## Background
Power-line crews, mountain huts and growers need goods taken where no road goes, and a helicopter costs them too much. We are a specialist maker of working drones, sold and serviced through dealers. We want an electric heavy-lift cargo multirotor that stays in a hover and lowers its load on a winch line. We plan to build 2,000 a year.

## Goals
- Carry 60 kg with all its battery energy aboard, and 80 kg on short lifts with half of it.
- Hover for 8 minutes with 60 kg, and keep 20% of the charge.
- Set loads down from 25 m, with the line running at 0.8 m/s or more.
- Release the load by remote control, but only once it is down. Shed a load that snags.
- Fly on to a landing after any one motor, or half the battery, stops. If it can no longer fly, it must come down slowly without help from the main supply.
- Stow without tools to 1.8 m wide, for a trailer.
- Let a dealer change a blade, a motor or an arm with hand tools.

## Constraints
- Take-off mass below 150 kg, the limit of our customers' licence class.
- No more than 3.6 m long and 3.6 m wide over the turning rotors.
- 52 V nominal and never above 60 V, so that dealers need no high-voltage training. A hover at full take-off mass may draw 21 kW.
- Rain and dust to IP55.
- Landings at three times its weight.
- Dealers should sell it for about 20,000 euros, which leaves about 9,000 for parts and assembly.
- We are an assembly shop with some metalwork of our own. We have no certified welders, and our tube bender goes no tighter than 67 mm to the tube's centre line.

# The design

## What 150 kg asks of the rotors

A corner of a four-cornered aircraft lifts 150 × 9.81 / 4 = 368 N. I take 70% for the rotors and 88% for motors and controllers, and size the two alternatives to the brief's 3.6 m. The stacked pairs take a bought 62 inch rotor.

| Layout | Rotor | Hover power | One motor stops |
|---|---|---|---|
| Four single rotors | 1.76 m | 18.8 kW | Falls |
| Eight in a ring | 1.01 m | 23.1 kW | Can fly on |
| **Four stacked pairs** | 1.575 m | 21.0 kW | Can fly on |

The stacked pairs win, with nothing to spare on power. They measure 3.24 m each way, and the upper discs clear each other by just over 50 mm.

Each motor gives 21 kW × 0.88 / 8 = 2.3 kW. At 1,640 rpm that is 13.4 N m, against 13 rated and 28 peak. If its partner stops, the lone rotor needs about 19 N m at 2,320 rpm. That is below its peak, but how long it can hold it needs a test. I use direct-drive outer-rotor motors, so there is no gearbox to service.

Each motor's axis leans 4° inward. The two on an arm also lean 2° to opposite sides, which gives the aircraft its grip in yaw.

## Holding a blade that wants to leave

At 2,430 rpm, full thrust, a 0.29 kg blade with its centre about 0.3 m out pulls 0.29 × 0.3 × 254² = 5.6 kN. Each blade turns on a 15 mm steel stud pressed into the hub. A cast bridge ties the tops of both studs, so hub and bridge share the pull. The stud's foot sees an estimated 235 MPa, still to be tested.

## Arms that fold without carrying lift on a latch

Full thrust is (2,430 / 1,640)² = 2.2 times that of the hover, or 808 N an arm. At the hinge, 577 mm inboard, this bends the arm by 466 N m.

- **Folding up** would put that moment on the latch.
- **Lift-off arms** would need a 100 A connector at each joint, opened on every trip.
- **Folding sideways about an upright pin** leaves the lift to two bushes 54 mm apart: 466 / 0.054 = 8.6 kN each, or 65 MPa on 12 × 11 mm.

I take the last. A sprung hook keeps the arm spread, and a hand-pulled plunger bars the hook. A switch on each arm bars arming until that arm is spread and hooked.

Folded, each arm is drawn against its stop by a hook-and-loop strap, looped round the arm and its root tube close to the hinge. The loop takes less than 0.6 m of the strap's 0.7 m, and in flight the strap lies wound on the root tube, to which its inner end is glued. The hinge alone would let a rear arm swing on to 134.6°, with its tube into the front arm's motor mount, so a pad 8.55 mm thick on its tongue stops it at 123°.

The arms are bought carbon tube, 58 × 54 mm. In aluminium the same tubes would weigh 1.4 kg more per aircraft, and purpose-moulded carbon arms would strain the 9,000 euros. The worst plain section lies where a rear tube leaves its root's spigot: 808 N × 0.864 m / 4,762 mm³ = 147 MPa. A 5 mm antenna hole further out, on the tension side, needs a load test.

Four M6 screws hold each root. The lower two see 772 N m × 70 / (2 × (70² + 10²)) = 5.4 kN, against 10 kN of preload.

## Two packs at 400 A

Fourteen cells in series reach 14 × 4.2 = 58.8 V, just under the limit. At 52 V, 21 kW is 404 A. Two 41 Ah packs have a 600 A plug each, so either plug can carry a hover's current alone.

The packs stand in cradles low on both sides and feed two copper bars of 22 × 4 mm. With one pack, half the current crosses a bar: 202 / 88 = 2.3 A/mm². Each arm has one 200 A fuse, two 9 mm power cables and a data cable, with a coil of slack in the tube for the fold. Its controller sits on the tube, which keeps the motor leads short.

## A winch that sheds what it cannot lift

The full 80 kg on the outermost layer asks 785 N × 0.057 m = 45 N m, against 58 rated. On the innermost layer the line still runs at 23 rad/s × 0.0415 m = 0.95 m/s. The gear motor has a brake that falls in without power. A stepper lays the line, a load cell weighs the load, and a hot-wire cutter with its own cell sheds a snag. One faulty call could drop a sound load on someone, so the cutter has two firing inputs and heats its wire only when both are live. The winch driver calls on its own reading of the load cell. The flight controller's call comes over the hub, on a wire that passes through the driver untouched.

In the hook, the sling's seat lies under the jaw's pivot and a sprung bolt pins the jaw. The small actuator therefore never holds the load.

## Legs without a weld

Each side is one 30 × 2 mm tube, bent to 67 mm, with a raised middle under the battery. Cast clamps and cross tubes join the sides, since nothing may be welded. A landing at three times the weight puts 1.1 kN on a leg. The rear legs slope 33° aft, so the skid has to hold each rear foot back with 1.1 kN × tan 33° = 0.7 kN. That pull bends the raised middle, 101 mm higher, by about 71 N m, and drop tests have to show that the tube bears it.

## What 2,000 a year pays for

A 30,000 euro die spread over one year's 8,000 hinge forks adds under 4 euros each, so load-bearing nodes are die cast. One fork serves all four arms, and one cradle both sides.

| Pieces | Material | Process | What it asks of the shape |
|---|---|---|---|
| Motor bases, hubs, bridges, mounts, hinges, side beams, winch housings | A380 | Die cast, machined | Draft, stock on the seats |
| Axles | 42CrMo4 | Turned | One chucking |
| Blade studs | 23MnB4 | Cold headed, ground | Plain round seats |
| Crossbeams, winch beam | 6063-T6 | Extruded, sawn | Screw ports in the corners |
| Tray, side plates | 5052-H32 | Laser cut; plates bent | Even thickness |
| Landing frames | 6061-T6 | Bent soft, then aged | All bends in one plane |
| Cradles, small covers, fold stops | PA6-GF30 | Moulded | Ribs; slides for the cradle's windows |
| Nose, deck, parachute box | ASA | Moulded | Draft |
| Battery cases | PC-ABS V0 | Moulded | Ribs, sealed lid |
| Glands, feet | EPDM | Moulded | Split or threaded on |
| Hook shells | Zinc | Die cast | Two halves |
| Hook jaw, keeper | Stainless 304 | Laser cut | Flat profiles |

Stators with their magnet rings, blades, carbon tubes, cells, winch drives, sensors, arm straps and the parachute in its canister are bought.

## Assembly and dealer service

The frame and parachute come first, then the electronics tray from below and the nose. Winch, legs and batteries form one module, lifted in from below and bolted at the sides. The arms follow, each with its blades last.

An arm leaves by its hinge screw, its latch and the plugs inside its controller, whose case four screws open. A motor's rotor pulls off after its blades, bridge, lid and circlip, which bares the four screws of its base. Its leads unscrew under the controller's hatches. Tubes are bonded to their castings, so a cracked tube means a new arm.

## Check against the brief

| Target | Verdict |
|---|---|
| 60 kg below 150 kg | **Missed.** The mass budget of 89.4 kg would allow it, but the pieces add up to an estimated 105 kg with cables. That leaves about 45 kg. More than 105 + 60 − 150 = 15 kg must come off, first from the castings |
| 80 kg with half the energy | **Missed.** Even on budget, 74.7 + 80 = 154.7 kg; about 60 kg at the estimated mass. It needs over 20 kg off in all; if that can't be had, would the buyer accept these smaller loads? |
| 8 min hover, 20% left | To be tested: 4.26 kWh × 0.8 / 21 kW = 9.7 min, or 8.4 min at the estimated 165 kg, before the cells' own losses at 400 A |
| 21 kW at 150 kg | At the limit, with nothing left for the electronics; to be tested. Larger rotors on longer arms, for which the 3.6 m leave room, have to be worked out. Motors run 3% over their rating, so they need a higher one, or their maker's word for 13.4 N m throughout the hover |
| 52 V, below 60 V | Met: 58.8 V when full |
| 25 m, 0.8 m/s | Met: 30 m, 0.95 m/s |
| Release only when down; shed a snag | **Missed** for the release, which depends on load cell and control. A fault in either could drop the load on someone, so the hook must lock its jaw bolt mechanically while weight hangs on it, and that lock has still to be worked out. Shedding a snag is to be tested; the cutter fires only when winch driver and flight controller both call for it |
| One motor or half the battery lost | **Missed** if a motor stops by a short; otherwise to be tested. A lone pack gives ten times its capacity per hour, so the flight must end soon. **Missed** on short lifts with one pack, where none is left to take over: they need two of half the size, each able to give 404 A alone. Both motors of an arm share a fuse, a power module and a controller board; losing any of these calls for the parachute. A short in one motor can do that, so each needs its own set, which adds mass |
| Slow descent without main supply | Parachute has its own trigger and cell; opening shock to be tested. A fall from 25 m lasts √(2 × 25 / 9.81) = 2.3 s, so the height it needs must be measured too; if 25 m is too low, the winch needs a longer line and a bigger drum |
| Stow to 1.8 m without tools | Met on paper: about 1.63 m, with a strap on each arm. Whether the motors' magnets keep the rotors parked on the road is to be tested |
| Dealer repairs | Met, with whole arms as spares |
| 3.6 m long and wide | Met: 3.24 m each way |
| IP55 | To be tested; modules are sealed one by one, and motor windings stay open to the air, and must be potted if water or dust harms them |
| Landing at three times its weight | To be tested by drops |
| 20,000 euros | Not costed: parts and assembly have still to be priced against the 9,000 euros; bought tube, shared castings and untooled sheet serve it |
| No welds, 67 mm bends | Met |
| 2,000 a year | Served by the dies and moulds |

Open points, none of them in the model that follows:

- Hook lock, separate motor supplies and boards, parachute height, rotor and motor size, packs for short lifts: no release without them.
- Lower mass: release waits for it or for the buyer's answer.

design.py (build123d, millimetres) builds the pieces and their assembly, and ends with product, the parts list, where each made piece names the folder of its shop programs. Part 1 of 6:

FILE: design.py
"""Heavy-lift cargo multirotor: four folding arms, eight coaxial rotors, a winch and two batteries. The nose points to -y."""

import functools
import math
from collections import defaultdict, namedtuple

from build123d import *


# ---------------------------------------------------------------- sizes

DRAFT = 1
STOCK, LEAD_IN = 0.5, 0.6  # left on castings for machining; chamfer of a bored seat
PITCH = {3: 0.5, 4: 0.7, 5: 0.8, 6: 1, 8: 1.25, 10: 1.5}
CLEAR = {3: 3.4, 4: 4.5, 5: 5.5, 6: 6.6, 8: 8.5}

# Arms. Stations run along the tube, inward from the rotor axis.
ROTOR_XY, ARM_Z = 824, 702
FRONT_ANGLE, REAR_ANGLE = -45, 52
FRONT_ROOT, REAR_ROOT, HINGE_AT, ESC_AT, ANTENNA_AT = 840, 956, 577, 197, 822
STOWED = {"front": (134, 8), "rear": (123, 19)}  # how far each arm folds, and how far its blades are parked aside
TUBE_D, TUBE_BORE, SOCKET_D = 58, 54, 58.2
CLOCK_PIN, CLOCK_AT = (4, 8), {"root": (60, 29), "fork": (-90, 33.5), "tongue": (34, 33.5)}  # along each casting, and how far out the pins end

# Motor, from its mounting face
LEAN_IN, LEAN_SIDE, MOUNT_HALF = 4, 2, 48
PARKED = {"front": (5, 3), "rear": (3, 0)}
MOTOR_D, BASE_RIM, BASE_SLOTS, BASE_PAD, BASE_GATE, MOTOR_BOLTS = 168, 14.5, 68, 6, 24, (29, 19)
STATOR_D, STATOR_BORE, STATOR_Z, STATOR_STACK, STATOR_SLOTS, MAGNETS = 155, 110, 20, 16, 36, 42  # counts
AXLE_D, AXLE_SEAT, AXLE_PILOT, AXLE_BOSS, AXLE_TOP, AXLE_BORE = 20, 24, 30, 15, 60, 14
BASE_RIB, BASE_RIB_ANGLES = (4, 14), (0, 60, 120)  # width and height; they carry the rotor's flap moment from the axle's boss, and pass between the screws
BEARING_D, BEARING_W, BEARING_Z, HUB_SEAT = 42, 12, (20, 44), 41.97  # sealed 6004 with C3 play, in a P7 seat that stays tight when the hub is hot
BOND = 0.06  # play of the bonded seats of stator and magnet ring
BEARING_TOP, RING_GROOVE, CLIP_GROOVE = BEARING_Z[1] + BEARING_W, (44.5, 1.85), (19, 1.3)  # DIN 472 and DIN 471 grooves
YOKE_BORE, YOKE_Z, HUB_Z, HUB_RIM, HUB_FOOT, HUB_TOP = 162, 18, 42, 45, 16, 59
FAN_D, FAN_TIER, FAN_VANES, FAN_PCD, LID_T = 198, 8.5, 28, 150, 1.6
FAN_BOSS, LID_WELL = 9, (6, 3.2)  # the lid's screws are sunk in the bosses on which the vane rings sit
LID_Z = HUB_RIM + 2 * FAN_TIER
LEAD_D, LEAD_PITCH, LEAD_Y, LEAD_FLOOR, GLAND_D, GLAND_LENGTH = 6, 11, 73, -7.5, 9, 13
LEAD_BOX, LEAD_COVER, LEAD_SCREWS = (50, 27), (40, 22, 2), (15.5, -12)

# Rotor head
STUD_R, STUD_Z, STUD_D, STUD_PILOT, STUD_TOP = 58, 72, 15, 10, 19  # one plain diameter runs from the hub through the blade, so that no thread is bent
STUD_HEAD, STUD_HOLLOW, STUD_KNURL, STUD_BOSS, STUD_FIT = (20, 3), (8, 16), 6, 26, 0.03  # the stud is pressed in from below, up to its head
STUD_FOOT = STUD_Z - HUB_Z
HUB_BEAM, HUB_BEAM_Z, HUB_WALL, HUB_FLANGE = 26, (24, 63), 3.8, 46  # the hat section that joins the studs' bosses to the bearings
WASHER_D, WASHER_T, ROOT_D, ROOT_T, NECK_W, BRIDGE_T = 36, 1.5, 52, 16, 44, 6
NUT_PAD = (21, 2)  # on the bridge; it keeps each nut clear of its thread's run-out
WAVE_GAP = 0.9  # a wave washer, 1.5 high when free, takes up the stack's scatter and gives the blade its friction
JOURNAL = ROOT_T + 2 * WASHER_T + WAVE_GAP
BLADE_Z, BRIDGE_Z, NUT_LEVEL = WASHER_T + ROOT_T / 2, STUD_Z + JOURNAL, BRIDGE_T + NUT_PAD[1]
STOP_X, STOP_Y, STOP_T, STOP_L = 24, 36, 5, 18
# from the stud; leading edge y, trailing edge y, leading edge z, trailing edge z, thickness, edge land
BLADE = [(44, 21, -21, 0, 0, 13.4, 11), (68, 23, -25, 1, -3, 12, 5), (98, 29, -46, 3, -11, 11, 1.4), (138, 34, -70, 4, -22, 11, 1), (215, 34, -68, 4, -20, 10.6, 1),
         (350, 30, -58, 3, -13, 9, 1), (500, 23, -46, 3, -7, 7, 1), (650, 13, -36, 3, -3, 4.8, 1), (705, 4, -31, 3, -1, 3.4, 1), (729, -14, -28, 2, 0.5, 1.6, 1)]

# Motor mount
MOUNT_IN, MOUNT_OUT, MOUNT_W, MOUNT_CORNER, MOUNT_STOP, MOUNT_PLUG, BOLT_SEAT = -48, 58, 52, 20, 37, 52, 33.5
LEAD_CLAMP, LEAD_CLAMP_AT, LEAD_CLAMP_H = (18, 76), (-42, 54), 30

# Speed controller: x along the arm, z away from the tube's axis
ESC_L, ESC_H, ESC_BACK, ESC_RIM, ESC_CEILING, ESC_TOP, ESC_COVER = 140, 118, 30.2, 34, 61, 64, 68
FOAM_SEAL, COVER_SEAL = (2, 1.4), (1, 0.8)  # gaskets, free and squeezed
ESC_SCREWS, GUARD_Z, GUARD_T, ESC_FINS, FIN_PITCH = (56, 47), 1.5, 3, 13, 4.2
ESC_GLAND_Y, ESC_GLAND_Z, ESC_INLET = 23, 52, -46
PHASE_SLOT, PHASE_BLOCK, PHASE_BOOT = (33, 10, 4), (38, 14, 9), 23  # the lugs pass through the slot; the gland's block and boots stand outside it
PHASE_LUG = (8, 2, 6.4, 16)  # palm's width and thickness, barrel, and length from the hole
DC_TABS = {"plus": (8, 11), "minus": (-8, 8)}  # y and width: unequal, so that the plug goes on one way only
LINK_CAN, LINK_X, LINK_Y, LINK_Z = (16, 30), -41, (25, 42), 37  # the DC link's capacitors stand under the case's hump
COVER_X, COVER_Y, COVER_SIZE, COVER_SCREWS, LENS_X, LENS = 52, 28, (30, 52), (10, 20), -62, (12, 112)
ESC_PLUGS = {"hub": (-26, 0), "lamp": (-26, 13), "latch": (-26, -13), "first bridge": (6, 32), "second bridge": (6, -32)}
MODULE_T, ESC_BOARD, ESC_BOARD_HOLES, BOARD_T = 10, (62, 76), (26, 33), 1.6

# Arm hinge: z outward from the pin, x toward the side to which the arm folds, y along the pin
PIN_X, PIN_D, BUSH_D, BUSH_FLANGE = 20, 12, 14, 1  # ISO 3547 flanged bushes
FORK_END, FORK_STOP, FORK_FACE, FORK_OPEN, FORK_SHUT, FORK_H, FORK_GAP, FORK_NUT = -108, -48, -40, 42, -36, 41.2, 33.7, 40
TONGUE_FACE, TONGUE_STOP, TONGUE_COLLAR, TONGUE_END, TONGUE_W, TONGUE_H = -8, 26, 62, 78, 33, 32.5
EAR_Y, EAR_Z, EAR_SEAT, TOOTH_X = 40.5, 70, 8.5, -40
SENSOR_YZ, SENSOR, SENSOR_GAP = (10, 22), (6, 12), 1  # the switch in the tongue finds the magnet in the latch only when the arm is spread and hooked
LOCK_AT, LOCK_D, LOCK_THREAD, LOCK_TRAVEL, LOCK_BODY = (-41.5, -50), 5, 8, 6, 22  # the index plunger's pin bars the latch's tail
STOP_XY, HOOK_RAKE = (-23, -24), 5  # the stop screw that sets the latch's play; the rake leads the hook's load through its pivot
LATCH_PIVOT, LATCH_W, LATCH_RANGE, SPRING_Z, SPRING_SEATS, SPRING_D, SPRING_WIRE = (-45, -30), 36, 6, -62, (-33.5, -45.5), 8, 0.9
LATCH_REST = (-16, -12)  # with the arm folded, this pad rests on the fork's wall and keeps the spring pressed in its pockets
FOLD_STOP, FOLD_STOP_Z = (8.55, 12, 14), 40  # thickness, width and length; on a rear arm's tongue, it ends the fold while the arms still clear each other
ARM_STRAP, ARM_STRAP_AT = (72, 25), 740  # diameter and width as wound on the root tube, and its station
ROOT_FLANGE, ROOT_BOLTS, ROOT_PILOT, ROOT_COLLAR, ROOT_SPIGOT = (72, 80, 8), (26, 30), 56, 26, (53.8, 92)

# Centre frame
BEAM_IN, BEAM_OUT, BEAM_H, BEAM_WALL, BEAM_END_WALL = 197, 262, 86, 4, 7
ROOT_THREAD, ROOT_BOSS, ROOT_RAMP = 10, 11, 4.5  # a boss behind the end wall lengthens the thread of each of a root's screws
BEAM_RIB, BEAM_SEAT = (4, 44), (6.5, 9)  # ribs on both sides of each crossbeam, and milled seats over and under its corners, make its socket
CROSS_Y, CROSS_SIZE, CROSS_PORTS, CROSS_BOLT, CROSS_WAY, PORT_WALL = (-148, 0), (36, 56), (11, 21), 6, 196, 2
STRAP_W, STRAP_Z, STRAP_T, STRAP_LOW = 41, (611, 745), 6, 634
TRAY_T, TRAY_W, TRAY_BACK, TRAY_SCREW_X, DECK_SCREW_X = 2, 190, 22, 165, 120
BEARER, BEARER_Y = (20, 30, 1.5), (-335, 5)  # box tubes that carry the mast's pillars out from both crossbeams
TRAY_TOP = ARM_Z - CROSS_SIZE[1] / 2
TRAY_Z, DECK_Z = TRAY_TOP - TRAY_T, ARM_Z + CROSS_SIZE[1] / 2
BUS_Y, BUS_SIZE, BUS_POST_X, BUS_POST_H, BUS_STUD_X, BUS_FEED_X = (-110, -38), (306, 22, 4), 56, 16, 140, 112  # plus, then minus
LUG_X, LUG_H, WINCH_FEED_X, HUB_FEEDS_X, FEED_H, HUB_WAY_X, BATTERY_CABLE = 92, 40, 10, (-14, 34), 11, 106, 15
HUB_Y, HUB_BOARD, HUB_HOLES, HUB_POST, CHIN_POST = -74, (170, 64), [(x, y) for x in (-64, 0, 64) for y in (-19, 19)], 30, 8
HUB_PLUGS = {"first supply": (-77, -23), "winch": (-76, -7), "altimeter": (-77, 8), "right battery": (-77, 23), "second supply": (77, -23), "radio": (76, -7), "lamp": (77, 8),
             "left battery": (77, 23), "first flight": (-8, -2), "second flight": (9, -2), "vision": (16, -24), "safety plug": (29, -24), "parachute": (-14, 23),
             **{f"{end} {side}": (u * 50, v * 24) for end, v in (("front", -1), ("rear", 1)) for side, u in (("left", 1), ("right", -1))}}
FC_PLUGS = {"right antenna": (-13, -22), "compass": (0, -22), "left antenna": (13, -22), "first flight": (-15, 22), "second flight": (0, 22), "vision": (13, 22)}
RADIO_AT, RADIO, RADIO_SCREW = (142, HUB_Y), (50, 40, 16), 18
VISION_AT, VISION, VISION_SCREW = (112, -205), (72, 56, 24), 28
FC_Y, FC_CASE, FC_BOARD, FC_HOLES, FC_BOARD_Z = -216, (104, 64, 30), (92, 52), (41, 21), 12
FC_BASE, FC_MOUNTS, FC_MOUNT, FC_SEAL, SEAL_PITCH = (134, 70, 2), (60, 22), (14, 12), (36, 7, 22), 11
VENT_D, VENT_Z = 6, 21  # the barometer's static port
DECK_Y, DECK_H, DECK_NOTCH, PLUG_AT = (-167, 43), 15, 35, (-72, -150, 778)

# Nose: half outlines from the back to the front, with their corner radii, by height; then how far the inside lies below and within them
NOSE_Z, NOSE_BACK, NOSE_WALL, NOSE_SHOULDER = 660, -168, 2.5, 728
NOSE_RIM = [(196, NOSE_BACK, 10), (196, -240, 12), (168, -258, 20), (76, -392, 26)]
NOSE_TOP = [(762, [(186, -172, 10), (186, -234, 12), (160, -252, 20), (62, -382, 26)], 1, 2.5), (783, [(142, -176, 10), (142, -236, 12), (126, -262, 20), (52, -364, 26)], 2.2, 1.4),
            (792, [(74, -222, 10), (74, -290, 12), (68, -322, 20), (40, -356, 26)], 2.5, 0.6)]
CHIN_RIM = [(196, -224, 6), *NOSE_RIM[1:]]
CHIN_FLAT = (630, [(140, -244, 6), (140, -262, 12), (118, -284, 20), (54, -378, 26)])
CHIN_POD = (596, [(46, -268, 6), (46, -290, 12), (44, -312, 20), (38, -346, 12)])
CHIN_SCREWS, LIDAR_Y, LIDAR_SCREW, PILOT_SCREW = [(88, -274), (-88, -274), (62, -330), (-62, -330)], -306, 26, 16
MAST_Y, MAST_Z, MAST_D, MAST_SEAM, MAST_TOP, MAST_PCD, CAP_PCD, PILLAR = -293, 797, 116, 945, 975, 90, 94, 120
COMPASS, COMPASS_WAY = (30, 10), (6, 48)  # it hangs in the mast's cap, far from the heavy currents; its lead runs down behind the radar
POST_XY, POST_TOP, CAMERA_Z, CAMERA_ALONG, BEZEL = (166, -204), 800, 700, 34, (56, 56, 9)
BEZEL_SCREWS = (21.5, 21.5)
WINDOW, WINDOW_Z, WINDOW_SCREW = [(-56, 0), (56, 0), (36, 56), (-36, 56)], 663, (46, 6)

# Parachute box
CHUTE_Z, CHUTE_H, CHUTE_SIZE, CHUTE_Y, CHUTE_RIM, CHUTE_RIVETS = 590, 185, (224, 153), 136.5, (250, 184), (119, 45)
CHUTE_WALL, CANISTER, CANISTER_SCREWS, CHUTE_BOLTS, CHUTE_SPACER = 2.5, (210, 143, 170), (80, 45), (82, 20), (14, 46)  # two dowels below and two screws above hang the canister on the rear crossbeam
BRIDLE_D, BRIDLE_X, ANCHOR_X, ANCHOR_SCREWS, ANCHOR_EYE = 8, 80, 155, (18, 11), 26
SHACKLE_PIN, SHACKLE_JAW, SHACKLE_L, SHACKLE_RISE = 8, 16, 40, 20  # unscrewed, the shackles free the deck cover and the canister

# Landing gear: in the plane of each side's legs, y and z as in the aircraft
LEG_D, LEG_WALL, LEG_LEAN, LEG_TOP = 30, 2, 13, (222, 640)
LEG_BEND = 67
SKID_Z, ARCH_Z = 22, 123
LEG_Y = {"front": (-210, -357), "rear": (58, 476)}
ARCH_Y, TEE_Z = (-192, -120, 160, 236), {"front": 392, "rear": 306}
CLAMP_L, CLAMP_EARS, CLAMP_GAP, SOCKET_AT, SOCKET_BOLT, CROSS_TUBE_D, TEE_FLOOR, TEE_L = 88, (25, 35), 1, 50, 28, 28, 22, 58
BRACKET_Z, BRACKET_WEB = (608, 657), 259
ALTIMETER_W, ALTIMETER_FINS = 70, ((8, -58), (-7, -54), (-20, -46))  # each fin's height and reach, from the rear cross tube's axis
FOOT_SPAN, FOOT_COLLAR, FOOT_GAP, FOOT_SEAT = (-5, 73), (8, 40), 0.5, 7  # along the skid, and in degrees round its bend

# Batteries
CRADLE_AT, CRADLE_SIZE, CRADLE_H, CRADLE_WALL, CRADLE_RIM, CRADLE_CORNER = (386, -17, 138), (126, 393), 250, 2.6, (166, 440), 16
CRADLE_WINDOWS, CRADLE_WINDOW_Z, CRADLE_BAND, END_WINDOW = ((-148, -77), (-59, 59), (77, 148)), (38, 113), (160, 202), (58, 60, 150)
END_COVER, END_COVER_Z, END_COVER_SCREWS, END_BOSS = (68, 78), 194, (25, 30), 4.5
CRADLE_STEPS, CRADLE_STEP_L = (121, 154), 340  # ledges along the sides, over the windows and under the band
CRADLE_BOLT_Y, CRADLE_STAY, CATCH_Y, CATCH, PACK_SEAT = 40, (-76, 88), 206.5, (16, 17, 4), 12
CRADLE_DRAINS, CRADLE_DRAIN_X = ((10, 58), (78, 155)), (-24, 44)  # windows in the floor, between its ribs
FOOT_GUIDES, HEAD_GUIDES = ((68, 165), (38,)), ((100, 160), (33,))  # ribs along the sides and the ends, which centre the pack before its plug enters
PACK_SIZE, PACK_LEDGE, PACK_LID, PACK_WALL, PACK_GROOVE, LID_RIBS = (108, 366), (128.6, 395.6), (119, 377, 45), 2.5, 14, range(73, 110, 6)
CELLS, CELL_Y, MANAGER, FOAM_H = (102.6, 170.4, 222), 95.1, (80, 180, 35.5), 8
PACK_SCREWS, PACK_EAR = (25, 192.5), 3
PACK_PLUG_Z, PACK_POLES, PLUG_BOLT, PLUG_FLANGE, PACK_BUTTON = 18, (-18, 18), 42, 6, (29, 105)  # plus, then minus
PLUG_BLADES, PLUG_PINS = (22, 16), {-32: 8, 32: 6}  # unequal, so that a pack goes in one way only
HANDLE_W, HANDLE_T, HANDLE_RISE, HANDLE_POST, HANDLE_SCREW = 22, 5, 14, 62, 138
PACK_H, SHELF_Z = CRADLE_H - PACK_SEAT, CRADLE_AT[2] + CRADLE_H
SOCKET_X, SOCKET, SOCKET_SCREW, SOCKET_LEAD_Z = 296, (30, 96, 30), 42, 412
SOCKET_SEAL, SOCKET_DRAINS = (30, 84, 3, 3), (0, *PACK_POLES, *PLUG_PINS)
RAIN_CAP, RAIN_CAP_STUDS, RAIN_CAP_Z = (9, 2), (6, 32), 440  # depth and wall; it hoods an empty socket, and waits buttoned to the side plate

# Winch
PLATE_X, PLATE_T, PLATE_TOP, SHELF_X, TAB_TOP = 232, 3, 604, 318, 648
PLATE = [(-180, 598), (33, 598), (33, 590), (92, 508), (92, 394), (-135, 394), (-135, 452), (-180, 518)]
PLATE_WINDOWS = [[(-163, 580), (-131, 540), (-131, 480), (-163, 522)], [(-130, 578), (-8, 578), (-102, 533)], [(-78, 526), (22, 574), (58, 526)]]
HATCH_AT, HATCH, HATCH_LIP, HATCH_WALL, HATCH_VENTS = (-24, 479), (76, 38), 1.5, 1.2, (28, 11)  # the side plate's window on the winch beam's end, and its cover
HATCH_BARB = (0.8, 2.4, 20)  # reach, height and length; one on each side catches behind the plate, between the winch beam's webs
PLATE_HOLES = [(y + u, 492 + v) for y in (-98, 64) for u, v in ((13, 12), (-13, 12), (-13, -12), (13, -12))]
WINCH_BEAM_AT, WINCH_BEAM, WINCH_PORTS, WINCH_PAD = (-30, 480), (160, 66), (73.5, 27.5), (12, 16)
WINCH_Y, DRUM_AT, DRUM_CORE, DRUM_FLANGE, DRUM_HALF, DRUM_HUB, LINE_D, LINE_LENGTH = -18, (52, 305), 80, 126, 24, 28, 3, 30000
LINE_R, DRUM_WEB, DRUM_PCD, DRUM_BARREL, DRUM_RIBS, DRUM_RIB_Z = 57, 6, 56, 5.5, 12, 35  # the line's seventh layer
HOUSING = [(-58, 200, 36), (150, 200, 92), (150, 400, 70), (-58, 400, 24)]
HOUSING_HALF, HOUSING_WALL, HOUSING_EARS = 45, 3, [(-63, 250), (-63, 365), (155, 310), (126, 224)]
HOUSING_SLOTS = [(36, -33, 30), (48, -33, 40), (60, -33, 48), (56, 77, 26), (62, -96, 34)]  # radius, direction and length about the drum
CELL_BOLTS, CELL_Z, CELL_T, GEAR_PCD = (-22, 22), 413, 16, 72
CELL_FOOT, CELL_SPAN = (66, 68, 8), 26  # the foot is screwed into the beam under two webs, and takes the moment of a swinging load
FAIRLEAD, FAIRLEAD_SLOT, FAIRLEAD_GROOVE, DOCK, DOCK_COIL, DOCK_WAY, COIL_LEAD_X = (6, 24, 13), (16, 60), (-0.2, 4.2), (68, 90, 8), (58, 46, 3), (-28, 219), -27
DOCK_NIPPLES, NIPPLE_D = (28, 36), 6  # the pad unbuttons, so that the front housing comes off for a new line
LIMIT_AT, LIMIT_D, LIMIT_L, LIMIT_RIB, LIMIT_TRAVEL = (-18, -7), 6, 20, (11, 9), (-2, 4)  # the hook's cap presses the switch wherever it comes up
CUTTER, CUTTER_AT, CUTTER_SCREWS = (58, 14), (17, 218), (14, 38)
GUIDE_AT, GUIDE_ROD_Z, GUIDE_W, GUIDE_TRAVEL, GUIDE_LEAD, GUIDE_BUSH = (-20, 266), 236, 24, 22, 2, (10, 8)
NEMA23, NEMA_PILOT, NEMA_BODY = 47.14, 38.1, 56.4  # NEMA 23
NUT_FLANGE, NUT_PCD, NUT_SEAT, EYE_D, EYE_T = 3.5, 16, 8, 8, 4
DRIVE_BOX_D, DRIVE_BOX_H, DRIVE_BOX_SCREWS, DRIVER_SCREW = 100, 24, (39, 12), 24
HOOK = [(-32, 97, 6), (20, 97, 16), (42, 140, 6), (42, 184, 6), (-42, 184, 6), (-42, 140, 6)]
HOOK_HALF, HOOK_WALL, HOOK_SCREWS, HOOK_BUTTON, LINE_PIN_Z = 32, 3, [(x, z) for x in (-35.5, 35.5) for z in (152, 177)], (0, 152), 170
HOOK_CAP, HOOK_CAP_WALL, HOOK_CAP_SCREWS, HOOK_CAP_WELL, HOOK_LEAD_X = (96, 70, 11), 2.2, (26, 24), 3.4, 26  # plastic, so that charge and radio pass
JAW_Z, JAW_T, JAW_PIN, JAW_PEG, JAW_RANGE, ACTUATOR_SCREW = 121, 12, 10, 11, 85, 13
BOLT_AT, BOLT_D, BOLT_BODY, BOLT_TRAVEL = (20, 60), 6, 15, 4.5  # radius and direction from the pivot: a sprung bolt pins the shut jaw to the keeper, so that a swing puts no torque on the actuator
# The seat is a round-bottomed V under the pivot. Shut, the keeper bars its throat; opened, its lip slopes down and sheds the sling through a way of 17 mm or more.
JAW = [(-12, 26, 14), (24, 26, 14), (24, -12, 6), (16, -20, 4), (26, -34, 10), (26, -63, 20), (-6, -63, 16), (-24, -48, 3), (-20, -42, 2), (2, -54, 12), (15, -41, 5), (15, -35, 4), (-1, -23, 6), (-12, -11, 8)]
KEEPER = [(-8, 57, 6), (8, 57, 6), (21, 20, 10), (10, -10, 8), (-12, -14, 6), (-18, -26, 6), (-18, -48, 3), (-26, -48, 3), (-26, -12, 8), (-10, 8, 8)]
KEEPER_Z, KEEPER_T = JAW_T / 2 + 0.2, 3


# ---------------------------------------------------------------- sketches and features

def tan(degrees):
    return math.tan(math.radians(degrees))


def polar(r, degrees):
    return r * math.cos(math.radians(degrees)), r * math.sin(math.radians(degrees))


def four(x, y):
    return [(x, y), (-x, y), (-x, -y), (x, -y)]


def ring_of(diameter, first=45, count=4):
    return [polar(diameter / 2, first + 360 * k / count) for k in range(count)]


def rect(w, h, x=0, y=0):
    return [(x + u, y + v) for u, v in four(w / 2, h / 2)]


def both_sides(half):
    return [*half, *((-p[0], *p[1:]) for p in half[::-1])]


def corners(points, r=0):
    """Each corner of an outline, anticlockwise: its point, radius, and the ways in and out."""
    spots = [(Vector(p[0], p[1]), p[2] if len(p) > 2 else r) for p in points]
    if sum(a.cross(b).Z for (a, _), (b, _) in zip(spots, spots[1:] + spots[:1])) < 0:
        spots.reverse()
    return [(b, radius, (b - a).normalized(), (c - b).normalized()) for (a, _), (b, radius), (c, _) in zip(spots[-1:] + spots, spots, spots[1:] + spots[:1])]


def inset(points, by, r=0):
    out = []
    for p, radius, u, v in corners(points, r):
        q = p + Vector(-u.Y - v.Y, u.X + v.X) * (by / (1 + u.dot(v)))
        out.append((q.X, q.Y, radius and max(radius - math.copysign(1, u.cross(v).Z) * by, 0.3)))
    return out


def sketch(points, r=0, z=0):
    """A polygon with rounded corners, at height z."""
    arcs = []
    for p, radius, u, v in corners(points, r):
        half, p = math.radians(u.get_angle(v)) / 2, p + Vector(0, 0, z)
        back = radius * math.tan(half)
        arcs.append((p - u * back, p + (v - u).normalized() * (radius / math.cos(half) - radius), p + v * back) if radius else (p, None, p))
    edges = []
    for (a, m, b), (c, _, _) in zip(arcs, arcs[1:] + arcs[:1]):
        edges += [Edge.make_three_point_arc(a, m, b)] if m is not None else []
        edges += [Edge.make_line(b, c)] if (c - b).length > 1e-6 else []
    return Face(Wire(edges))


def lofted(*faces, ruled=True):
    with BuildPart() as p:
        loft(list(faces), ruled=ruled)
    return p.part.solid()


def prism(points, z0, z1, r=0, draft=0):
    """An outline extruded from z0 to z1, narrowing by the draft."""
    if draft:
        return lofted(sketch(points, r, z0), sketch(inset(points, abs(z1 - z0) * tan(draft), r), 0, z1))
    with BuildPart() as p:
        extrude(sketch(points, r, min(z0, z1)), abs(z1 - z0), dir=(0, 0, 1))
    return p.part.solid()


def parted(points, z0, mid, z1, r=0, draft=DRAFT):
    """An outline extruded both ways from a parting plane, with draft."""
    return lofted(*(sketch(inset(points, abs(z - mid) * tan(draft), r), 0, z) for z in (z0, mid, z1)))


def turned(profile, x=0, y=0):
    """A profile of (radius, z) revolved about an upright axis."""
    with BuildPart() as p:
        revolve(Plane.XZ * sketch(profile), Axis.Z)
    return Pos(x, y) * p.part.solid()


def rod(d, z0, z1, x=0, y=0, draft=0):
    if draft:
        return turned([(0, z0), (d / 2, z0), (d / 2 - abs(z1 - z0) * tan(draft), z1), (0, z1)], x, y)
    return Solid.make_cylinder(d / 2, abs(z1 - z0), Plane((x, y, min(z0, z1))))


def cored(d, narrow, wide, x=0, y=0):
    """What a core pin leaves: a hole of d at its narrow end."""
    return rod(d, narrow, wide, x, y, -0.7)


def die_cut(outline, thickness, holes):
    """A flat blank; holes are (diameter, places)."""
    with BuildPart() as p:
        add(prism(outline, 0, thickness))
        cut(*(rod(d, 0, thickness, x, y) for d, spots in holes for x, y in spots))
    return p.part


def sleeve(d, bore, z0, z1):
    return turned([(bore / 2, z0), (d / 2, z0), (d / 2, z1), (bore / 2, z1)])


def join(*solids):
    add(list(solids))


def cut(*solids):
    add(list(solids), mode=Mode.SUBTRACT)


def keep(solid):
    add(solid, mode=Mode.INTERSECT)


def facing(origin, way, x=None):
    return Plane(origin, x_dir=x, z_dir=way).location


UP, DOWN = (0, 0, 1), (0, 0, -1)
ALONG_X = facing((0, 0, 0), (1, 0, 0), (0, 1, 0))  # outlines in y and z
ALONG_Y = facing((0, 0, 0), (0, -1, 0), (1, 0, 0))  # outlines in x and z
FLIP = Rot(180, 0, 0)

# A machined hole. Its place lies at the mouth and looks out of the metal. Kinds: drill, ream, tap, flat (flat bottom), bore.
Bore = namedtuple("Bore", "kind d depth place")


def bores(kind, d, depth, spots, z=0, way=UP, on=Location()):
    return [Bore(kind, d, depth, on * facing((x, y, z), way)) for x, y in spots]


def drilled(bore):
    """The drill's diameter and the depth to which it runs at full size."""
    if bore.kind == "tap":
        return round(bore.d - PITCH[bore.d], 2), bore.depth + 3 * PITCH[bore.d]
    return bore.d, bore.depth


def drill(holes):
    for hole in holes:
        d, depth = drilled(hole)
        point = d / 2 / tan(59) if hole.kind in ("drill", "ream", "tap") else 0
        steps = [(hole.d / 2, -hole.depth)] + ([(d / 2, -hole.depth), (d / 2, -depth)] if hole.kind == "tap" else [])
        lead = LEAD_IN * (hole.kind == "bore")
        mouth = [(hole.d / 2 + lead + 0.2, 1.5), (hole.d / 2 + lead + 0.2, 0.2), (hole.d / 2, -lead)] if lead else [(hole.d / 2, 1.5)]
        cut(hole.place * turned([(0, 1.5), *mouth, *steps, (0, -depth - point)]))


# ---------------------------------------------------------------- motor

def base_rooms():
    """The bowl, the lead box less its two screw bosses, and the box's mouth."""
    r, wall = MOTOR_D / 2, LEAD_Y + LEAD_BOX[1] / 2
    bosses = [prism(rect(7.4, 8, s * LEAD_SCREWS[0], wall - 2.6), LEAD_FLOOR, BASE_RIM - 6, 1, DRAFT) for s in (-1, 1)]
    bowl = turned([(0, 3), (61.5, 3), (r - 7, 5.8), (r - 2, 12.5), (r - 1.9, BASE_RIM), (0, BASE_RIM)])
    return [bowl - bosses, prism(rect(45, 21, 0, LEAD_Y), BASE_RIM, LEAD_FLOOR, 3, 1.5) - bosses, prism(rect(20, 10, 0, wall - 1), BASE_RIM, LEAD_FLOOR + 5, 0, 3)]


def motor_base_casting():
    r, seat = MOTOR_D / 2, STATOR_BORE / 2
    with BuildPart() as p:
        join(turned([(0, 0), (62, 0), (r - 6, 3.5), (r, 12), (r, BASE_RIM), (0, BASE_RIM)]), prism(rect(*LEAD_BOX, 0, LEAD_Y), BASE_RIM, LEAD_FLOOR - 2.5, 5, DRAFT))
        add(prism(rect(BASE_GATE + 1, 1.6, 0, 0.8 - r), BASE_RIM, 12))  # a flat on the rim, for the gate
        cut(*base_rooms())
        slot = prism(rect(3.4, 3.9, r - 3.9), 0, BASE_RIM + 1, 0, DRAFT)
        cut(*(Rot(0, 0, a) * slot for a in (360 * (k + 0.5) / BASE_SLOTS for k in range(BASE_SLOTS)) if abs(a - 90) > 21))
        top = STATOR_Z + STATOR_STACK
        join(turned([(seat - 2.7, 2), (seat + 1.8, 2), (seat + 1.5, STATOR_Z + STOCK), (seat + 0.8, STATOR_Z + STOCK), (seat + 0.4, top), (seat - 2, top)]))  # stator seat
        join(rod(34, 2, AXLE_BOSS, draft=2), *(Rot(0, 0, a) * prism(rect(2 * seat - 4, BASE_RIB[0]), 2, BASE_RIB[1], 0, 2) for a in BASE_RIB_ANGLES))
        join(*(rod(13, 2, BASE_PAD, x, y, 5) for x, y in four(*MOTOR_BOLTS)))
        cut(rod(AXLE_SEAT - 0.8, AXLE_BOSS, -1, draft=1.5), *(cored(CLEAR[6], -1, BASE_PAD, x, y) for x, y in four(*MOTOR_BOLTS)))
        cut(*(rod(GLAND_D, LEAD_FLOOR - 3, LEAD_FLOOR, k * LEAD_PITCH, LEAD_Y) for k in (-1, 0, 1)))
    return p.part


LEAD_FACE = facing((0, LEAD_Y + LEAD_BOX[1] / 2, BASE_RIM), (0, 1, -tan(DRAFT)), (-1, 0, 0))
LEAD_SPOTS = [(s * LEAD_SCREWS[0], LEAD_SCREWS[1]) for s in (-1, 1)]
BASE_BORES = bores("tap", 3, 7.5, LEAD_SPOTS, on=LEAD_FACE)


def make_motor_base():
    seat, top = STATOR_BORE / 2, STATOR_Z + STATOR_STACK
    with BuildPart() as p:
        add(motor_base_casting())
        cut(turned([(seat, STATOR_Z), (seat + 4, STATOR_Z), (seat + 4, top + 1), (seat - 1.5, top + 1), (seat, top - 0.5)]), rod(AXLE_SEAT, -1, AXLE_BOSS + 1))
        drill(BASE_BORES)
    return p.part


def make_lead_cover():
    w, h, t = LEAD_COVER
    with BuildPart() as p:
        add(landed([(-w / 2, 0), (w / 2, 0), (w / 2, 5 - h), (w / 2 - 5, -h), (5 - w / 2, -h), (-w / 2, 5 - h)], t, 2, 30))
        cut(*(rod(CLEAR[3], 0, t, x, y) for x, y in LEAD_SPOTS))
    return p.part


def axle_profile():
    r, seat, pilot = AXLE_D / 2, AXLE_SEAT / 2 + 0.025, AXLE_PILOT / 2 - 0.025
    return [(r - 0.8, AXLE_TOP), (r, AXLE_TOP - 0.8), (r, BEARING_Z[0]), (seat - 0.5, BEARING_Z[0]), (seat, BEARING_Z[0] - 1), (seat, 0), (pilot, 0), (pilot, -3)]


def make_motor_axle():
    with BuildPart() as p:
        add(turned([(0, AXLE_TOP), *axle_profile(), (0, -3)]))
        cut(rod(AXLE_BORE, -4, AXLE_TOP + 1), sleeve(AXLE_D + 2, CLIP_GROOVE[0], BEARING_TOP, BEARING_TOP + CLIP_GROOVE[1]))
    return p.part


def make_stator():
    top = STATOR_Z + STATOR_STACK
    with BuildPart() as p:
        add(sleeve(124, STATOR_BORE + BOND, STATOR_Z, top))
        coil, shoe = prism([(61.5, -4.6), (75, -5.6), (75, 5.6), (61.5, 4.6)], STATOR_Z - 4, top + 4), prism(rect(3, 10, STATOR_D / 2 - 1.7), STATOR_Z, top)
        with PolarLocations(0, STATOR_SLOTS):
            join(coil, shoe)
    return p.part


def make_magnet_ring():
    with BuildPart() as p:
        add(sleeve(MOTOR_D, YOKE_BORE, YOKE_Z, HUB_Z))
        magnet = prism(rect(3.4, 9.5, STATOR_D / 2 + 2.2), STATOR_Z - 1, STATOR_Z + STATOR_STACK + 1)
        with PolarLocations(0, MAGNETS):
            add(magnet)
    return p.part


def hub_core():
    return turned([(0, HUB_FOOT), (BEARING_D / 2 - 0.4, HUB_FOOT), (BEARING_D / 2 - 1.1, BEARING_TOP - STOCK), (0, BEARING_TOP - STOCK)])


def hub_channels():
    """The hollows of the beam, open downward; their ends follow the studs' bosses."""
    r, top, wide = STUD_R - 8, HUB_BEAM_Z[1] - HUB_WALL, HUB_BEAM - 2 * HUB_WALL
    return [prism(rect(r - 26, wide + 1, s * (r + 26) / 2), HUB_BEAM_Z[0], top, 2, 1.5) - rod(STUD_BOSS - 3, HUB_BEAM_Z[0], top, s * STUD_R, 0, -DRAFT) for s in (-1, 1)]


def stud_cores():
    return [rod(STUD_D - 0.6, HUB_Z, STUD_Z, s * STUD_R, 0, DRAFT) for s in (-1, 1)]


def rotor_hub_casting():
    r, yoke, (low, top) = MOTOR_D / 2, YOKE_BORE / 2, HUB_BEAM_Z
    with BuildPart() as p:
        join(turned([(71, HUB_Z), (yoke - 3, HUB_Z), (yoke - 2.8, HUB_Z - 4), (yoke + 0.4, HUB_Z - 4), (yoke + 0.6, HUB_Z - STOCK), (r, HUB_Z - STOCK), (r - 0.1, HUB_RIM), (71.1, HUB_RIM)]))
        join(turned([(0, HUB_FOOT), (24.8, HUB_FOOT), (25.5, HUB_Z), (25, HUB_TOP), (0, HUB_TOP)]))
        join(*(Rot(0, 0, a) * prism(rect(146, 8), HUB_Z, HUB_RIM, 0, 2) for a in (45, 90, 135)))  # spokes
        join(prism(both_sides([(20, -HUB_FLANGE / 2), (73, -HUB_BEAM / 2 - 2), (73, HUB_BEAM / 2 + 2), (20, HUB_FLANGE / 2)]), HUB_Z, HUB_RIM, 0, 2))
        rib = lofted(sketch(rect(138, 3.4), 0, HUB_RIM - 1), sketch(rect(52, 2.6), 0, HUB_TOP - 4))
        join(*(Rot(0, 0, a) * rib for a in (45, 90, 135)), lofted(sketch(rect(2 * STUD_R - STUD_BOSS + 2, HUB_BEAM + 0.6), 0, HUB_Z), sketch(rect(56, HUB_BEAM), 0, low)))
        join(prism(rect(2 * STUD_R, HUB_BEAM + 0.6), HUB_Z, top, 0, DRAFT), *(rod(STUD_BOSS + 1.2, HUB_Z, STUD_Z, s * STUD_R, 0, DRAFT) for s in (-1, 1)))
        join(*(rod(FAN_BOSS, HUB_RIM - 1, HUB_RIM + 7, x, y, DRAFT) for x, y in ring_of(FAN_PCD)))
        cut(hub_core(), turned([(0, BEARING_TOP - 1), (18.5, BEARING_TOP - 1), (18.6, HUB_TOP), (24.2, HUB_TOP), (34, top), (34, top + 1), (0, top + 1)]), *hub_channels(), *stud_cores())
    return p.part


STUD_SPOTS = [(-STUD_R, 0), (STUD_R, 0)]
STUD_SEATS = bores("flat", STUD_HEAD[0] + 1, STUD_HEAD[1], STUD_SPOTS, HUB_Z, DOWN) + bores("bore", STUD_D, STUD_FOOT - STUD_HEAD[1] + 1, STUD_SPOTS, HUB_Z + STUD_HEAD[1], DOWN)
HUB_BORES = bores("tap", 3, 11.5, ring_of(FAN_PCD), HUB_RIM + 7)


def make_rotor_hub():
    yoke, r, groove = (YOKE_BORE - BOND) / 2, HUB_SEAT / 2, BEARING_Z[0] - RING_GROOVE[1]
    with BuildPart() as p:
        add(rotor_hub_casting())
        cut(turned([(yoke - 1.5, HUB_Z - 5), (90, HUB_Z - 5), (90, HUB_Z), (yoke, HUB_Z), (yoke, HUB_Z - 3.5)]))
        cut(turned([(0, HUB_FOOT - 1), (r + 1.5, HUB_FOOT - 1), (r, HUB_FOOT + 0.5), (r, BEARING_TOP), (0, BEARING_TOP)]), rod(RING_GROOVE[0], groove, BEARING_Z[0]))
        drill(STUD_SEATS + HUB_BORES)
    return p.part


def make_vane_ring():
    r = FAN_D / 2
    with BuildPart() as p:
        add(sleeve(FAN_D, FAN_PCD - 5, 0, 1.6))
        vane = prism(rect(17, 1.7, r - 8.8), 1, FAN_TIER, 0, DRAFT)
        with PolarLocations(0, FAN_VANES):
            add(vane)
        land = prism(rect(1.8, 2 * r * tan(180 / FAN_VANES), r - 1.9), 1, FAN_TIER, 0, DRAFT)
        join(*(Rot(0, 0, a + 180 / FAN_VANES) * land for a in (0, 180)), *(rod(FAN_BOSS + 3.6, 0, FAN_TIER, x, y, DRAFT) for x, y in ring_of(FAN_PCD)))
        cut(*(rod(FAN_BOSS + 0.3, 0, FAN_TIER, x, y, 0.5) for x, y in ring_of(FAN_PCD)))
    return p.part


def lid_room():
    return turned([(0, 0), (72, 0), (34, 6), (0, 6)])


def lid_wells():
    return [cored(LID_WELL[0], LID_T - LID_WELL[1], LID_T + 1, x, y) for x, y in ring_of(FAN_PCD)]


def make_rotor_lid():
    with BuildPart() as p:
        add(turned([(0, 0), (FAN_D / 2, 0), (FAN_D / 2, LID_T), (71.5, LID_T), (34, 6 + LID_T), (0, 6 + LID_T)]))
        cut(lid_room())
        join(turned([(21.5, 7), (23.7, 7), (23.4, HUB_TOP - LID_Z), (21.8, HUB_TOP - LID_Z)]))  # covers the bearings
        join(*(rod(FAN_BOSS, 1, -4, x, y, DRAFT) for x, y in ring_of(FAN_PCD)))
        cut(*lid_wells(), *(rod(CLEAR[3], -5, 0, x, y) for x, y in ring_of(FAN_PCD)), *(rod(STUD_BOSS + 1.2, -1, 10, x, y) for x, y in STUD_SPOTS))
    return p.part


def make_lead_gland():
    with BuildPart() as p:
        add(prism(rect(2 * LEAD_PITCH + 12, 12), 0, 2, 3))
        nipple = turned([(0, 0), (GLAND_D / 2 + 0.35, 0), (GLAND_D / 2 + 0.2, -6), (GLAND_D / 2 - 0.5, -GLAND_LENGTH), (0, -GLAND_LENGTH)])
        with GridLocations(LEAD_PITCH, 1, 3, 1):
            add(nipple)
            cut(rod(LEAD_D, -GLAND_LENGTH, 2))
    return p.part


# ---------------------------------------------------------------- rotor head

STUD_SEAT, STUD_RUN, STUD_NECK = STUD_D + STUD_FIT, STUD_D - 0.04, STUD_PILOT - 0.03  # in the hub, the blade and the bridge


def stud_profile(stock=0, rolled=True):
    """From the hollow under the head to the thread's tip, with that stock for grinding."""
    (head, high), (hollow, deep), root = STUD_HEAD, STUD_HOLLOW, (8 - 0.65 * PITCH[8]) / 2
    seat, run, neck = (d / 2 + stock for d in (STUD_SEAT, STUD_RUN, STUD_NECK))
    pilot, tip = JOURNAL + BRIDGE_T - 1.5, JOURNAL + STUD_TOP
    thread = [(root, JOURNAL + BRIDGE_T), (4, JOURNAL + BRIDGE_T), (4, tip)] if rolled else [(root, tip)]
    return [(0, deep - STUD_FOOT), (hollow / 2, deep - STUD_FOOT), (hollow / 2, -STUD_FOOT), (head / 2, -STUD_FOOT), (head / 2, high - STUD_FOOT), (seat, high - STUD_FOOT, 0.5 - stock), (seat, -1), (run, 0), (run, JOURNAL),
            (neck, JOURNAL, 0.5 - stock), (neck, pilot), (root, pilot + 1), *thread, (0, tip)]


def make_blade_stud():  # at full thrust its foot is bent to 235 MPa, and a cruise swings that by 55
    with BuildPart() as p:
        add(turned(stud_profile()))
    return p.part


def make_blade_washer():
    with BuildPart() as p:
        with BuildSketch():
            Circle(WASHER_D / 2)
            Circle(STUD_D / 2 + 0.1, mode=Mode.SUBTRACT)
        extrude(amount=WASHER_T)
    return p.part


def blade_rows():
    """The blade's rows at close steps, on curves that never overshoot them."""
    rates = [[(v - u) / (b[0] - a[0]) for u, v in zip(a, b)] for a, b in zip(BLADE, BLADE[1:])]
    slopes = [rates[0], *([2 * p * q / (p + q) if p * q > 0 else 0 for p, q in zip(a, b)] for a, b in zip(rates, rates[1:])), rates[-1]]
    rows = []
    for a, b, p, q in zip(BLADE, BLADE[1:], slopes, slopes[1:]):
        h = b[0] - a[0]
        count = max(2, round(h / 40))
        for t in (k / count for k in range(count)):
            rows.append([(1 + 2 * t) * (1 - t) ** 2 * u + t * (1 - t) ** 2 * h * m + t * t * (3 - 2 * t) * v + t * t * (t - 1) * h * n for u, v, m, n in zip(a, b, p, q)])
    return rows + [BLADE[-1]]


def aerofoil(row, side):
    """Points from the leading to the trailing edge: side 1 on top, -1 below, 0 on the camber line."""
    x, y0, y1, z0, z1, thick, land = row
    shape = ((0, 0), (0.04, 0.45), (0.13, 0.82), (0.3, 1), (0.5, 0.88), (0.75, 0.5), (1, 0))
    camber = 0.03 * (y0 - y1) * (1 - land / thick)
    return [Vector(x, y0 + u * (y1 - y0), z0 + u * (z1 - z0) + 4 * camber * u * (1 - u) + side * (land + f * (thick - land)) / 2) for u, f in shape]


def blade_section(row):
    top, low = aerofoil(row, 1), aerofoil(row, -1)
    steps = [0, 0.07, 0.18, 0.35, 0.53, 0.76, 1]
    return Face(Wire([Edge.make_spline(top, parameters=steps), Edge.make_line(top[-1], low[-1]), Edge.make_spline(low[::-1], parameters=[1 - s for s in steps[::-1]]), Edge.make_line(low[0], top[0])]))


@functools.cache
def make_blade_ccw():  # a carbon shell on a foam core, with a solid root
    r, half = ROOT_D / 2, ROOT_T / 2
    with BuildPart() as p:
        add(turned([(0, -half), (r - 0.4, -half), (r, 0), (r - 0.4, half), (0, half)]))
        add(parted(rect(48, NECK_W, 24), 1 - half, 0, half - 1))
        add(lofted(*map(blade_section, blade_rows()), ruled=False))
        cut(rod(STUD_D, -half, half))
    return p.part


def make_blade_cw():
    with BuildPart() as p:
        add(mirror(make_blade_ccw(), Plane.XZ, mode=Mode.PRIVATE))
    return p.part


def bridge_room():
    return prism(rect(2 * STOP_X - STOP_T - 1, 2 * STOP_Y), 0, BRIDGE_T / 2, 4, 5)


def bridge_casting(upper):
    nose = STUD_R + (39 if upper else 18)
    half = [(nose, -13 if upper else -17, 6 if upper else 15), (nose, 13 if upper else 17, 6 if upper else 15), (STOP_X + 6, STOP_Y + 4, 8)]
    with BuildPart() as p:
        add(prism([*half, *((-x, y, r) for x, y, r in half[:0:-1]), *((-x, -y, r) for x, y, r in half[1:]), (half[2][0], -half[2][1], 8)], 0, BRIDGE_T, 0, DRAFT))
        join(*(prism(rect(STOP_T, STOP_L, x, y), 0, -17, STOP_T / 2, DRAFT) for x, y in four(STOP_X, STOP_Y + (STOP_T - STOP_L) / 2)))  # the blades' stops
        join(*(rod(NUT_PAD[0], BRIDGE_T - 1, NUT_LEVEL, x, y, 5) for x, y in STUD_SPOTS))
        cut(bridge_room(), prism(rect(28, 26), BRIDGE_T, 0, 6, 2), *(cored(STUD_PILOT - 0.8, 0, NUT_LEVEL, x, y) for x, y in STUD_SPOTS))
        if upper:
            crest = [(-50, 4), (50, 4), (13, 13, 6), (8, 24, 8), (-8, 24, 8), (-13, 13, 6)]
            for y in (-20, 20):
                join(ALONG_Y * prism(crest, y - 4, y + 4) & prism(rect(110, 5.5, 0, -y), 3, 26, 0, 2))
            for s in (-1, 1):
                join(prism(rect(4, 20, s * (nose - 3)), 4, 15, 0, DRAFT), *(lofted(sketch(rect(22, 3.6, s * (nose - 13), y), 0, 4), sketch(rect(3, 3, s * (nose - 3.4), y), 0, 14.5)) for y in (-7, 7)))
    return p.part


BRIDGE_SEATS = bores("bore", STUD_PILOT, NUT_LEVEL + 1, STUD_SPOTS, 0, DOWN)  # the bridge ties the studs by their pilots, not by friction
BRIDGE_BORES = bores("drill", 8, 47, [(0, 15)], 22.5, on=ALONG_Y)


def make_lower_bridge():
    with BuildPart() as p:
        add(bridge_casting(False))
        drill(BRIDGE_SEATS)
    return p.part


def make_upper_bridge():
    with BuildPart() as p:
        add(bridge_casting(True))
        drill(BRIDGE_SEATS + BRIDGE_BORES)
    return p.part


def blade_range():
    x, y, gap = STOP_X - STUD_R, STOP_Y, NECK_W / 2 + STOP_T / 2 - (JOURNAL - BLADE_Z) * tan(DRAFT)
    return round(math.degrees(math.atan2(y, x) - math.asin(gap / math.hypot(x, y))), 1)


# ---------------------------------------------------------------- motor mount

def motor_faces(hand):
    return [Rot(0, -LEAN_IN, 0) * Rot(turn, 0, 0) * Pos(0, 0, MOUNT_HALF) for turn in (-hand * LEAN_SIDE, 180 + hand * LEAN_SIDE)]

def mount_corners():
    return [facing((MOUNT_OUT - MOUNT_CORNER / 2, s * (MOUNT_W - MOUNT_CORNER / 2), 0), (1, s, 0), UP) for s in (-1, 1)]


def lead_clamp_seat(side):
    return facing((LEAD_CLAMP_AT[0], side * LEAD_CLAMP_AT[1], 0), (0, side, 0), (1, 0, 0))


def mount_core():
    r = SOCKET_D / 2
    return ALONG_X * turned([(0, MOUNT_IN - 8), (r - 0.3, MOUNT_IN - 8), (r - 1.3, MOUNT_STOP - STOCK), (MOUNT_PLUG / 2 + 0.2, MOUNT_STOP - STOCK), (MOUNT_PLUG / 2, MOUNT_OUT + 1), (0, MOUNT_OUT + 1)])


def mount_casting(hand):
    half = [(MOUNT_IN, MOUNT_W - 12), (MOUNT_IN + 12, MOUNT_W), (MOUNT_OUT - MOUNT_CORNER, MOUNT_W), (MOUNT_OUT, MOUNT_W - MOUNT_CORNER)]
    plan = [*half, *((x, -y) for x, y in half[::-1])]
    with BuildPart() as p:
        add(parted(plan, -62, 0, 62, 5))
        cut(parted(inset(plan, 4.6, 5), -63, 0, 63, 0, -DRAFT))
        add(ALONG_X * rod(65, MOUNT_IN + 2, MOUNT_OUT - 2))
        add(parted(rect(4.6, 2 * MOUNT_W - 4), -60, 0, 60))
        join(*(parted(rect(9, 12, LEAD_CLAMP_AT[0], s * (LEAD_CLAMP_AT[1] - 6)), -4, 0, 4, 1) for s in (-1, 1)))
        for face, way in zip(motor_faces(hand), (1, -1)):
            at, bolts = face.position, [(face * Pos(x, y, -7)).position for x, y in four(*MOTOR_BOLTS)]
            join(rod(38, 24 * way, 60 * way, at.X, at.Y, 2), *(rod(13.6, 10 * way, 60 * way, bolt.X, bolt.Y, DRAFT) for bolt in bolts))
            cut(rod(26, BOLT_SEAT * way, 62 * way, at.X, at.Y, -2), *(rod(4.2, 29 * way, 62 * way, bolt.X, bolt.Y, -DRAFT) for bolt in bolts), face * prism(rect(200, 200), STOCK, 40))
        cut(mount_core())
    return p.part


def mount_face_bores(face):
    return bores("flat", AXLE_PILOT, 3.5, [(0, 0)], on=face) + bores("tap", 6, 13, four(*MOTOR_BOLTS), on=face)


MOUNT_SOCKET = bores("bore", SOCKET_D, MOUNT_STOP - MOUNT_IN, [(0, 0)], MOUNT_IN, DOWN, ALONG_X)
MOUNT_BORES = bores("drill", CLEAR[5], 2 * BOLT_SEAT + 1, [(0, 0)], BOLT_SEAT) + [Bore("tap", 4, 6, corner) for corner in mount_corners()] + [Bore("tap", 4, 11.5, lead_clamp_seat(s)) for s in (-1, 1)]


def motor_mount(hand):
    with BuildPart() as p:
        add(mount_casting(hand))
        for face in motor_faces(hand):
            cut(face * prism(rect(200, 200), 0, 9))
            drill(mount_face_bores(face))
        drill(MOUNT_SOCKET + MOUNT_BORES)
    return p.part


def make_motor_mount_a():
    return motor_mount(1)


def make_motor_mount_b():
    return motor_mount(-1)


MOUNT_CAP = [(0, -41), (31, -27), (31, 27), (0, 41), (-31, 27), (-31, -27)]


def mount_cap_room():
    return prism(inset(MOUNT_CAP, 2, 5), 0, 5, 0, 15)


def make_mount_cap():
    with BuildPart() as p:
        add(landed(MOUNT_CAP, 7, 5, 18))
        cut(mount_cap_room())
        add(turned([(MOUNT_PLUG / 2 - 2.1, 6), (MOUNT_PLUG / 2, 6), (MOUNT_PLUG / 2 - 0.12, -7), (MOUNT_PLUG / 2 - 1.9, -7)]))
    return p.part


def landed(points, high, r, slope):
    """A pad with an upright land at its foot and sloping sides above."""
    return lofted(sketch(points, r), sketch(inset(points, 0.03, r), 0, 1.2), sketch(inset(points, (high - 1.2) * tan(slope), r), 0, high))


def corner_pad_room():
    return prism(rect(54, 20), 0, 5, 3, 20)


def make_corner_pad():
    with BuildPart() as p:
        add(landed(rect(58, 24), 7, 5, 20))
        cut(corner_pad_room())
        add(rod(9, 6, 0, draft=DRAFT))
        cut(cored(CLEAR[4], 7, 0))
    return p.part


def make_lead_clamp():
    """Three phase leads pass on each side of its post."""
    (w, length), top = LEAD_CLAMP, LEAD_CLAMP_H
    with BuildPart() as p:
        add(prism(both_sides([(w / 2 - 4, -length / 2), (w / 2, 14 - length / 2), (w / 2, length / 2 - 14), (w / 2 - 4, length / 2)]), top - 3, top, 2, 10))
        add(rod(9.6, top - 3, 0, draft=0.6))
        join(*(prism(rect(w - 4, 2.6, 0, s * 19), top - 3, 4, 0, DRAFT) for s in (-1, 1)))
        cut(cored(CLEAR[4], top, 0))
    return p.part


def clocking_bore(z, reach):
    """For the two pins that clock a bonded tube, and back up its bond."""
    return [hole for s in (1, -1) for hole in bores("ream", CLOCK_PIN[0], CLOCK_PIN[1] + 2, [(0, z)], s * reach, (0, 0, s), ALONG_Y)]


def make_arm_tube():  # bought cut and drilled to this drawing
    with BuildPart() as p:
        add(ALONG_X * sleeve(TUBE_D, TUBE_BORE, TONGUE_STOP - HINGE_AT, MOUNT_STOP))
        cut(rod(CLOCK_PIN[0], -TUBE_D, TUBE_D, CLOCK_AT["tongue"][0] - HINGE_AT))
        cut(rod(CLEAR[5], -TUBE_D, TUBE_D), ALONG_Y * prism(rect(40, 32, ESC_INLET - ESC_AT - 4), -TUBE_D, 0, 12))
    return p.part


def root_tube(root):
    with BuildPart() as p:
        add(sleeve(TUBE_D, TUBE_BORE, ROOT_COLLAR, root - HINGE_AT + FORK_STOP))
        cut(*(ALONG_Y * rod(CLOCK_PIN[0], -TUBE_D, TUBE_D, 0, z) for z in (CLOCK_AT["root"][0], root - HINGE_AT + CLOCK_AT["fork"][0])))
        if root > ANTENNA_AT + ROOT_SPIGOT[1]:
            cut(ALONG_Y * rod(5, 0, TUBE_D, 0, root - ANTENNA_AT))
    return p.part


# ---------------------------------------------------------------- speed controller

def esc_room():
    return prism(inset(rect(ESC_L, ESC_H), 2.5, 10), ESC_RIM, ESC_CEILING, 0, 1.5)


def esc_hump_room():
    return prism(rect(20, ESC_H - 16, -41), ESC_CEILING - 1, ESC_COVER, 3, 4)


def phase_seats():
    """On the case's outer end; z runs out along the leads."""
    x = ESC_L / 2 - (ESC_GLAND_Z - PHASE_BLOCK[1] / 2 - ESC_RIM) * tan(DRAFT)
    return [facing((x, s * ESC_GLAND_Y, ESC_GLAND_Z), (1, 0, 0), (0, 1, 0)) for s in (-1, 1)]


def phase_slots():
    w, h, r = PHASE_SLOT
    return [seat * prism(rect(w, h), -3.4, 40, r, -1.5) for seat in phase_seats()]


def esc_case_casting():
    with BuildPart() as p:
        add(prism(rect(ESC_L, ESC_H), ESC_RIM, ESC_TOP, 10, DRAFT))
        add(prism(rect(27, ESC_H - 8, -41), ESC_TOP - 1, ESC_COVER + 3, 5, 4))
        fin = prism(rect(2, ESC_H - 8, 4), ESC_TOP - 1, ESC_COVER + 4, 0, 2)
        with GridLocations(FIN_PITCH, 1, ESC_FINS, 1):
            add(fin)
        join(*(prism(rect(*COVER_SIZE, COVER_X, s * COVER_Y), ESC_TOP - 1, ESC_COVER, 6, 3) for s in (-1, 1)))
        join(*(prism(rect(8.2, 7, x + 4, y), ESC_TOP - 1, ESC_COVER + 4, 0, 2) for x, y in four(ESC_BOARD_HOLES[0] - 1, ESC_BOARD_HOLES[1])))  # the board's screws end in these
        cut(esc_room(), esc_hump_room(), *phase_slots())
        join(*(rod(8.6, ESC_CEILING + 1, ESC_RIM, x, y, 0.7) for x, y in four(*ESC_SCREWS)))
        cut(*(rod(3.2, ESC_RIM, ESC_RIM + 10, x, y, DRAFT) for x, y in four(*ESC_SCREWS)))
        cut(*(prism(rect(11, 34, COVER_X, s * (COVER_Y - 4)), ESC_COVER, ESC_CEILING, 3, 2) for s in (-1, 1)), prism(rect(6, 70, LENS_X), ESC_TOP, ESC_CEILING, 2, 2))
    return p.part


COVER_SPOTS = [(COVER_X + x, s * COVER_Y + y) for s in (-1, 1) for x, y in four(*COVER_SCREWS)]
BOARD_SPOTS = [(x + 4, y) for x, y in four(*ESC_BOARD_HOLES)]
ESC_INNER_BORES = bores("tap", 4, 14, four(*ESC_SCREWS), ESC_RIM, DOWN) + bores("tap", 3, 6.5, BOARD_SPOTS, ESC_CEILING, DOWN)
ESC_OUTER_BORES = bores("tap", 3, 8, COVER_SPOTS, ESC_COVER)


def make_esc_case():
    with BuildPart() as p:
        add(esc_case_casting())
        drill(ESC_INNER_BORES + ESC_OUTER_BORES)
    return p.part


COVER_OUTLINE, COVER_HOLES = inset(rect(*COVER_SIZE), 0.5, 6), [(CLEAR[3], four(*COVER_SCREWS))]


def make_terminal_cover():
    with BuildPart() as p:
        add(landed(rect(COVER_SIZE[0] - 1, COVER_SIZE[1] - 1), 3, 5.5, 25))
        cut(*(rod(d, 0, 3, x, y) for d, spots in COVER_HOLES for x, y in spots))
    return p.part


def make_cover_gasket():
    return die_cut(COVER_OUTLINE, COVER_SEAL[0], COVER_HOLES)


ESC_FEEDS, ESC_SIGNAL, ESC_LATCH, ESC_FLOOR = [(ESC_INLET + 9, y) for y, _ in DC_TABS.values()], (ESC_INLET - 1, 0), (ESC_INLET - 5, 6), ESC_RIM - FOAM_SEAL[1]
ESC_GASKET, ESC_GASKET_HOLES = inset(rect(ESC_L, ESC_H), 0, 10), [(8, four(*ESC_SCREWS) + ESC_FEEDS), (3.5, [ESC_SIGNAL]), (2, [ESC_LATCH])]


def make_esc_gasket():  # under the rim, and tight round the screws' bosses and the cables
    return die_cut(ESC_GASKET, FOAM_SEAL[0], ESC_GASKET_HOLES)


def lens_room():
    return prism(inset(rect(*LENS), 2, 5), 0, 4, 0, 8)


def make_lamp_lens():
    with BuildPart() as p:
        add(landed(rect(*LENS), 6, 5, 10))
        cut(lens_room())
    return p.part
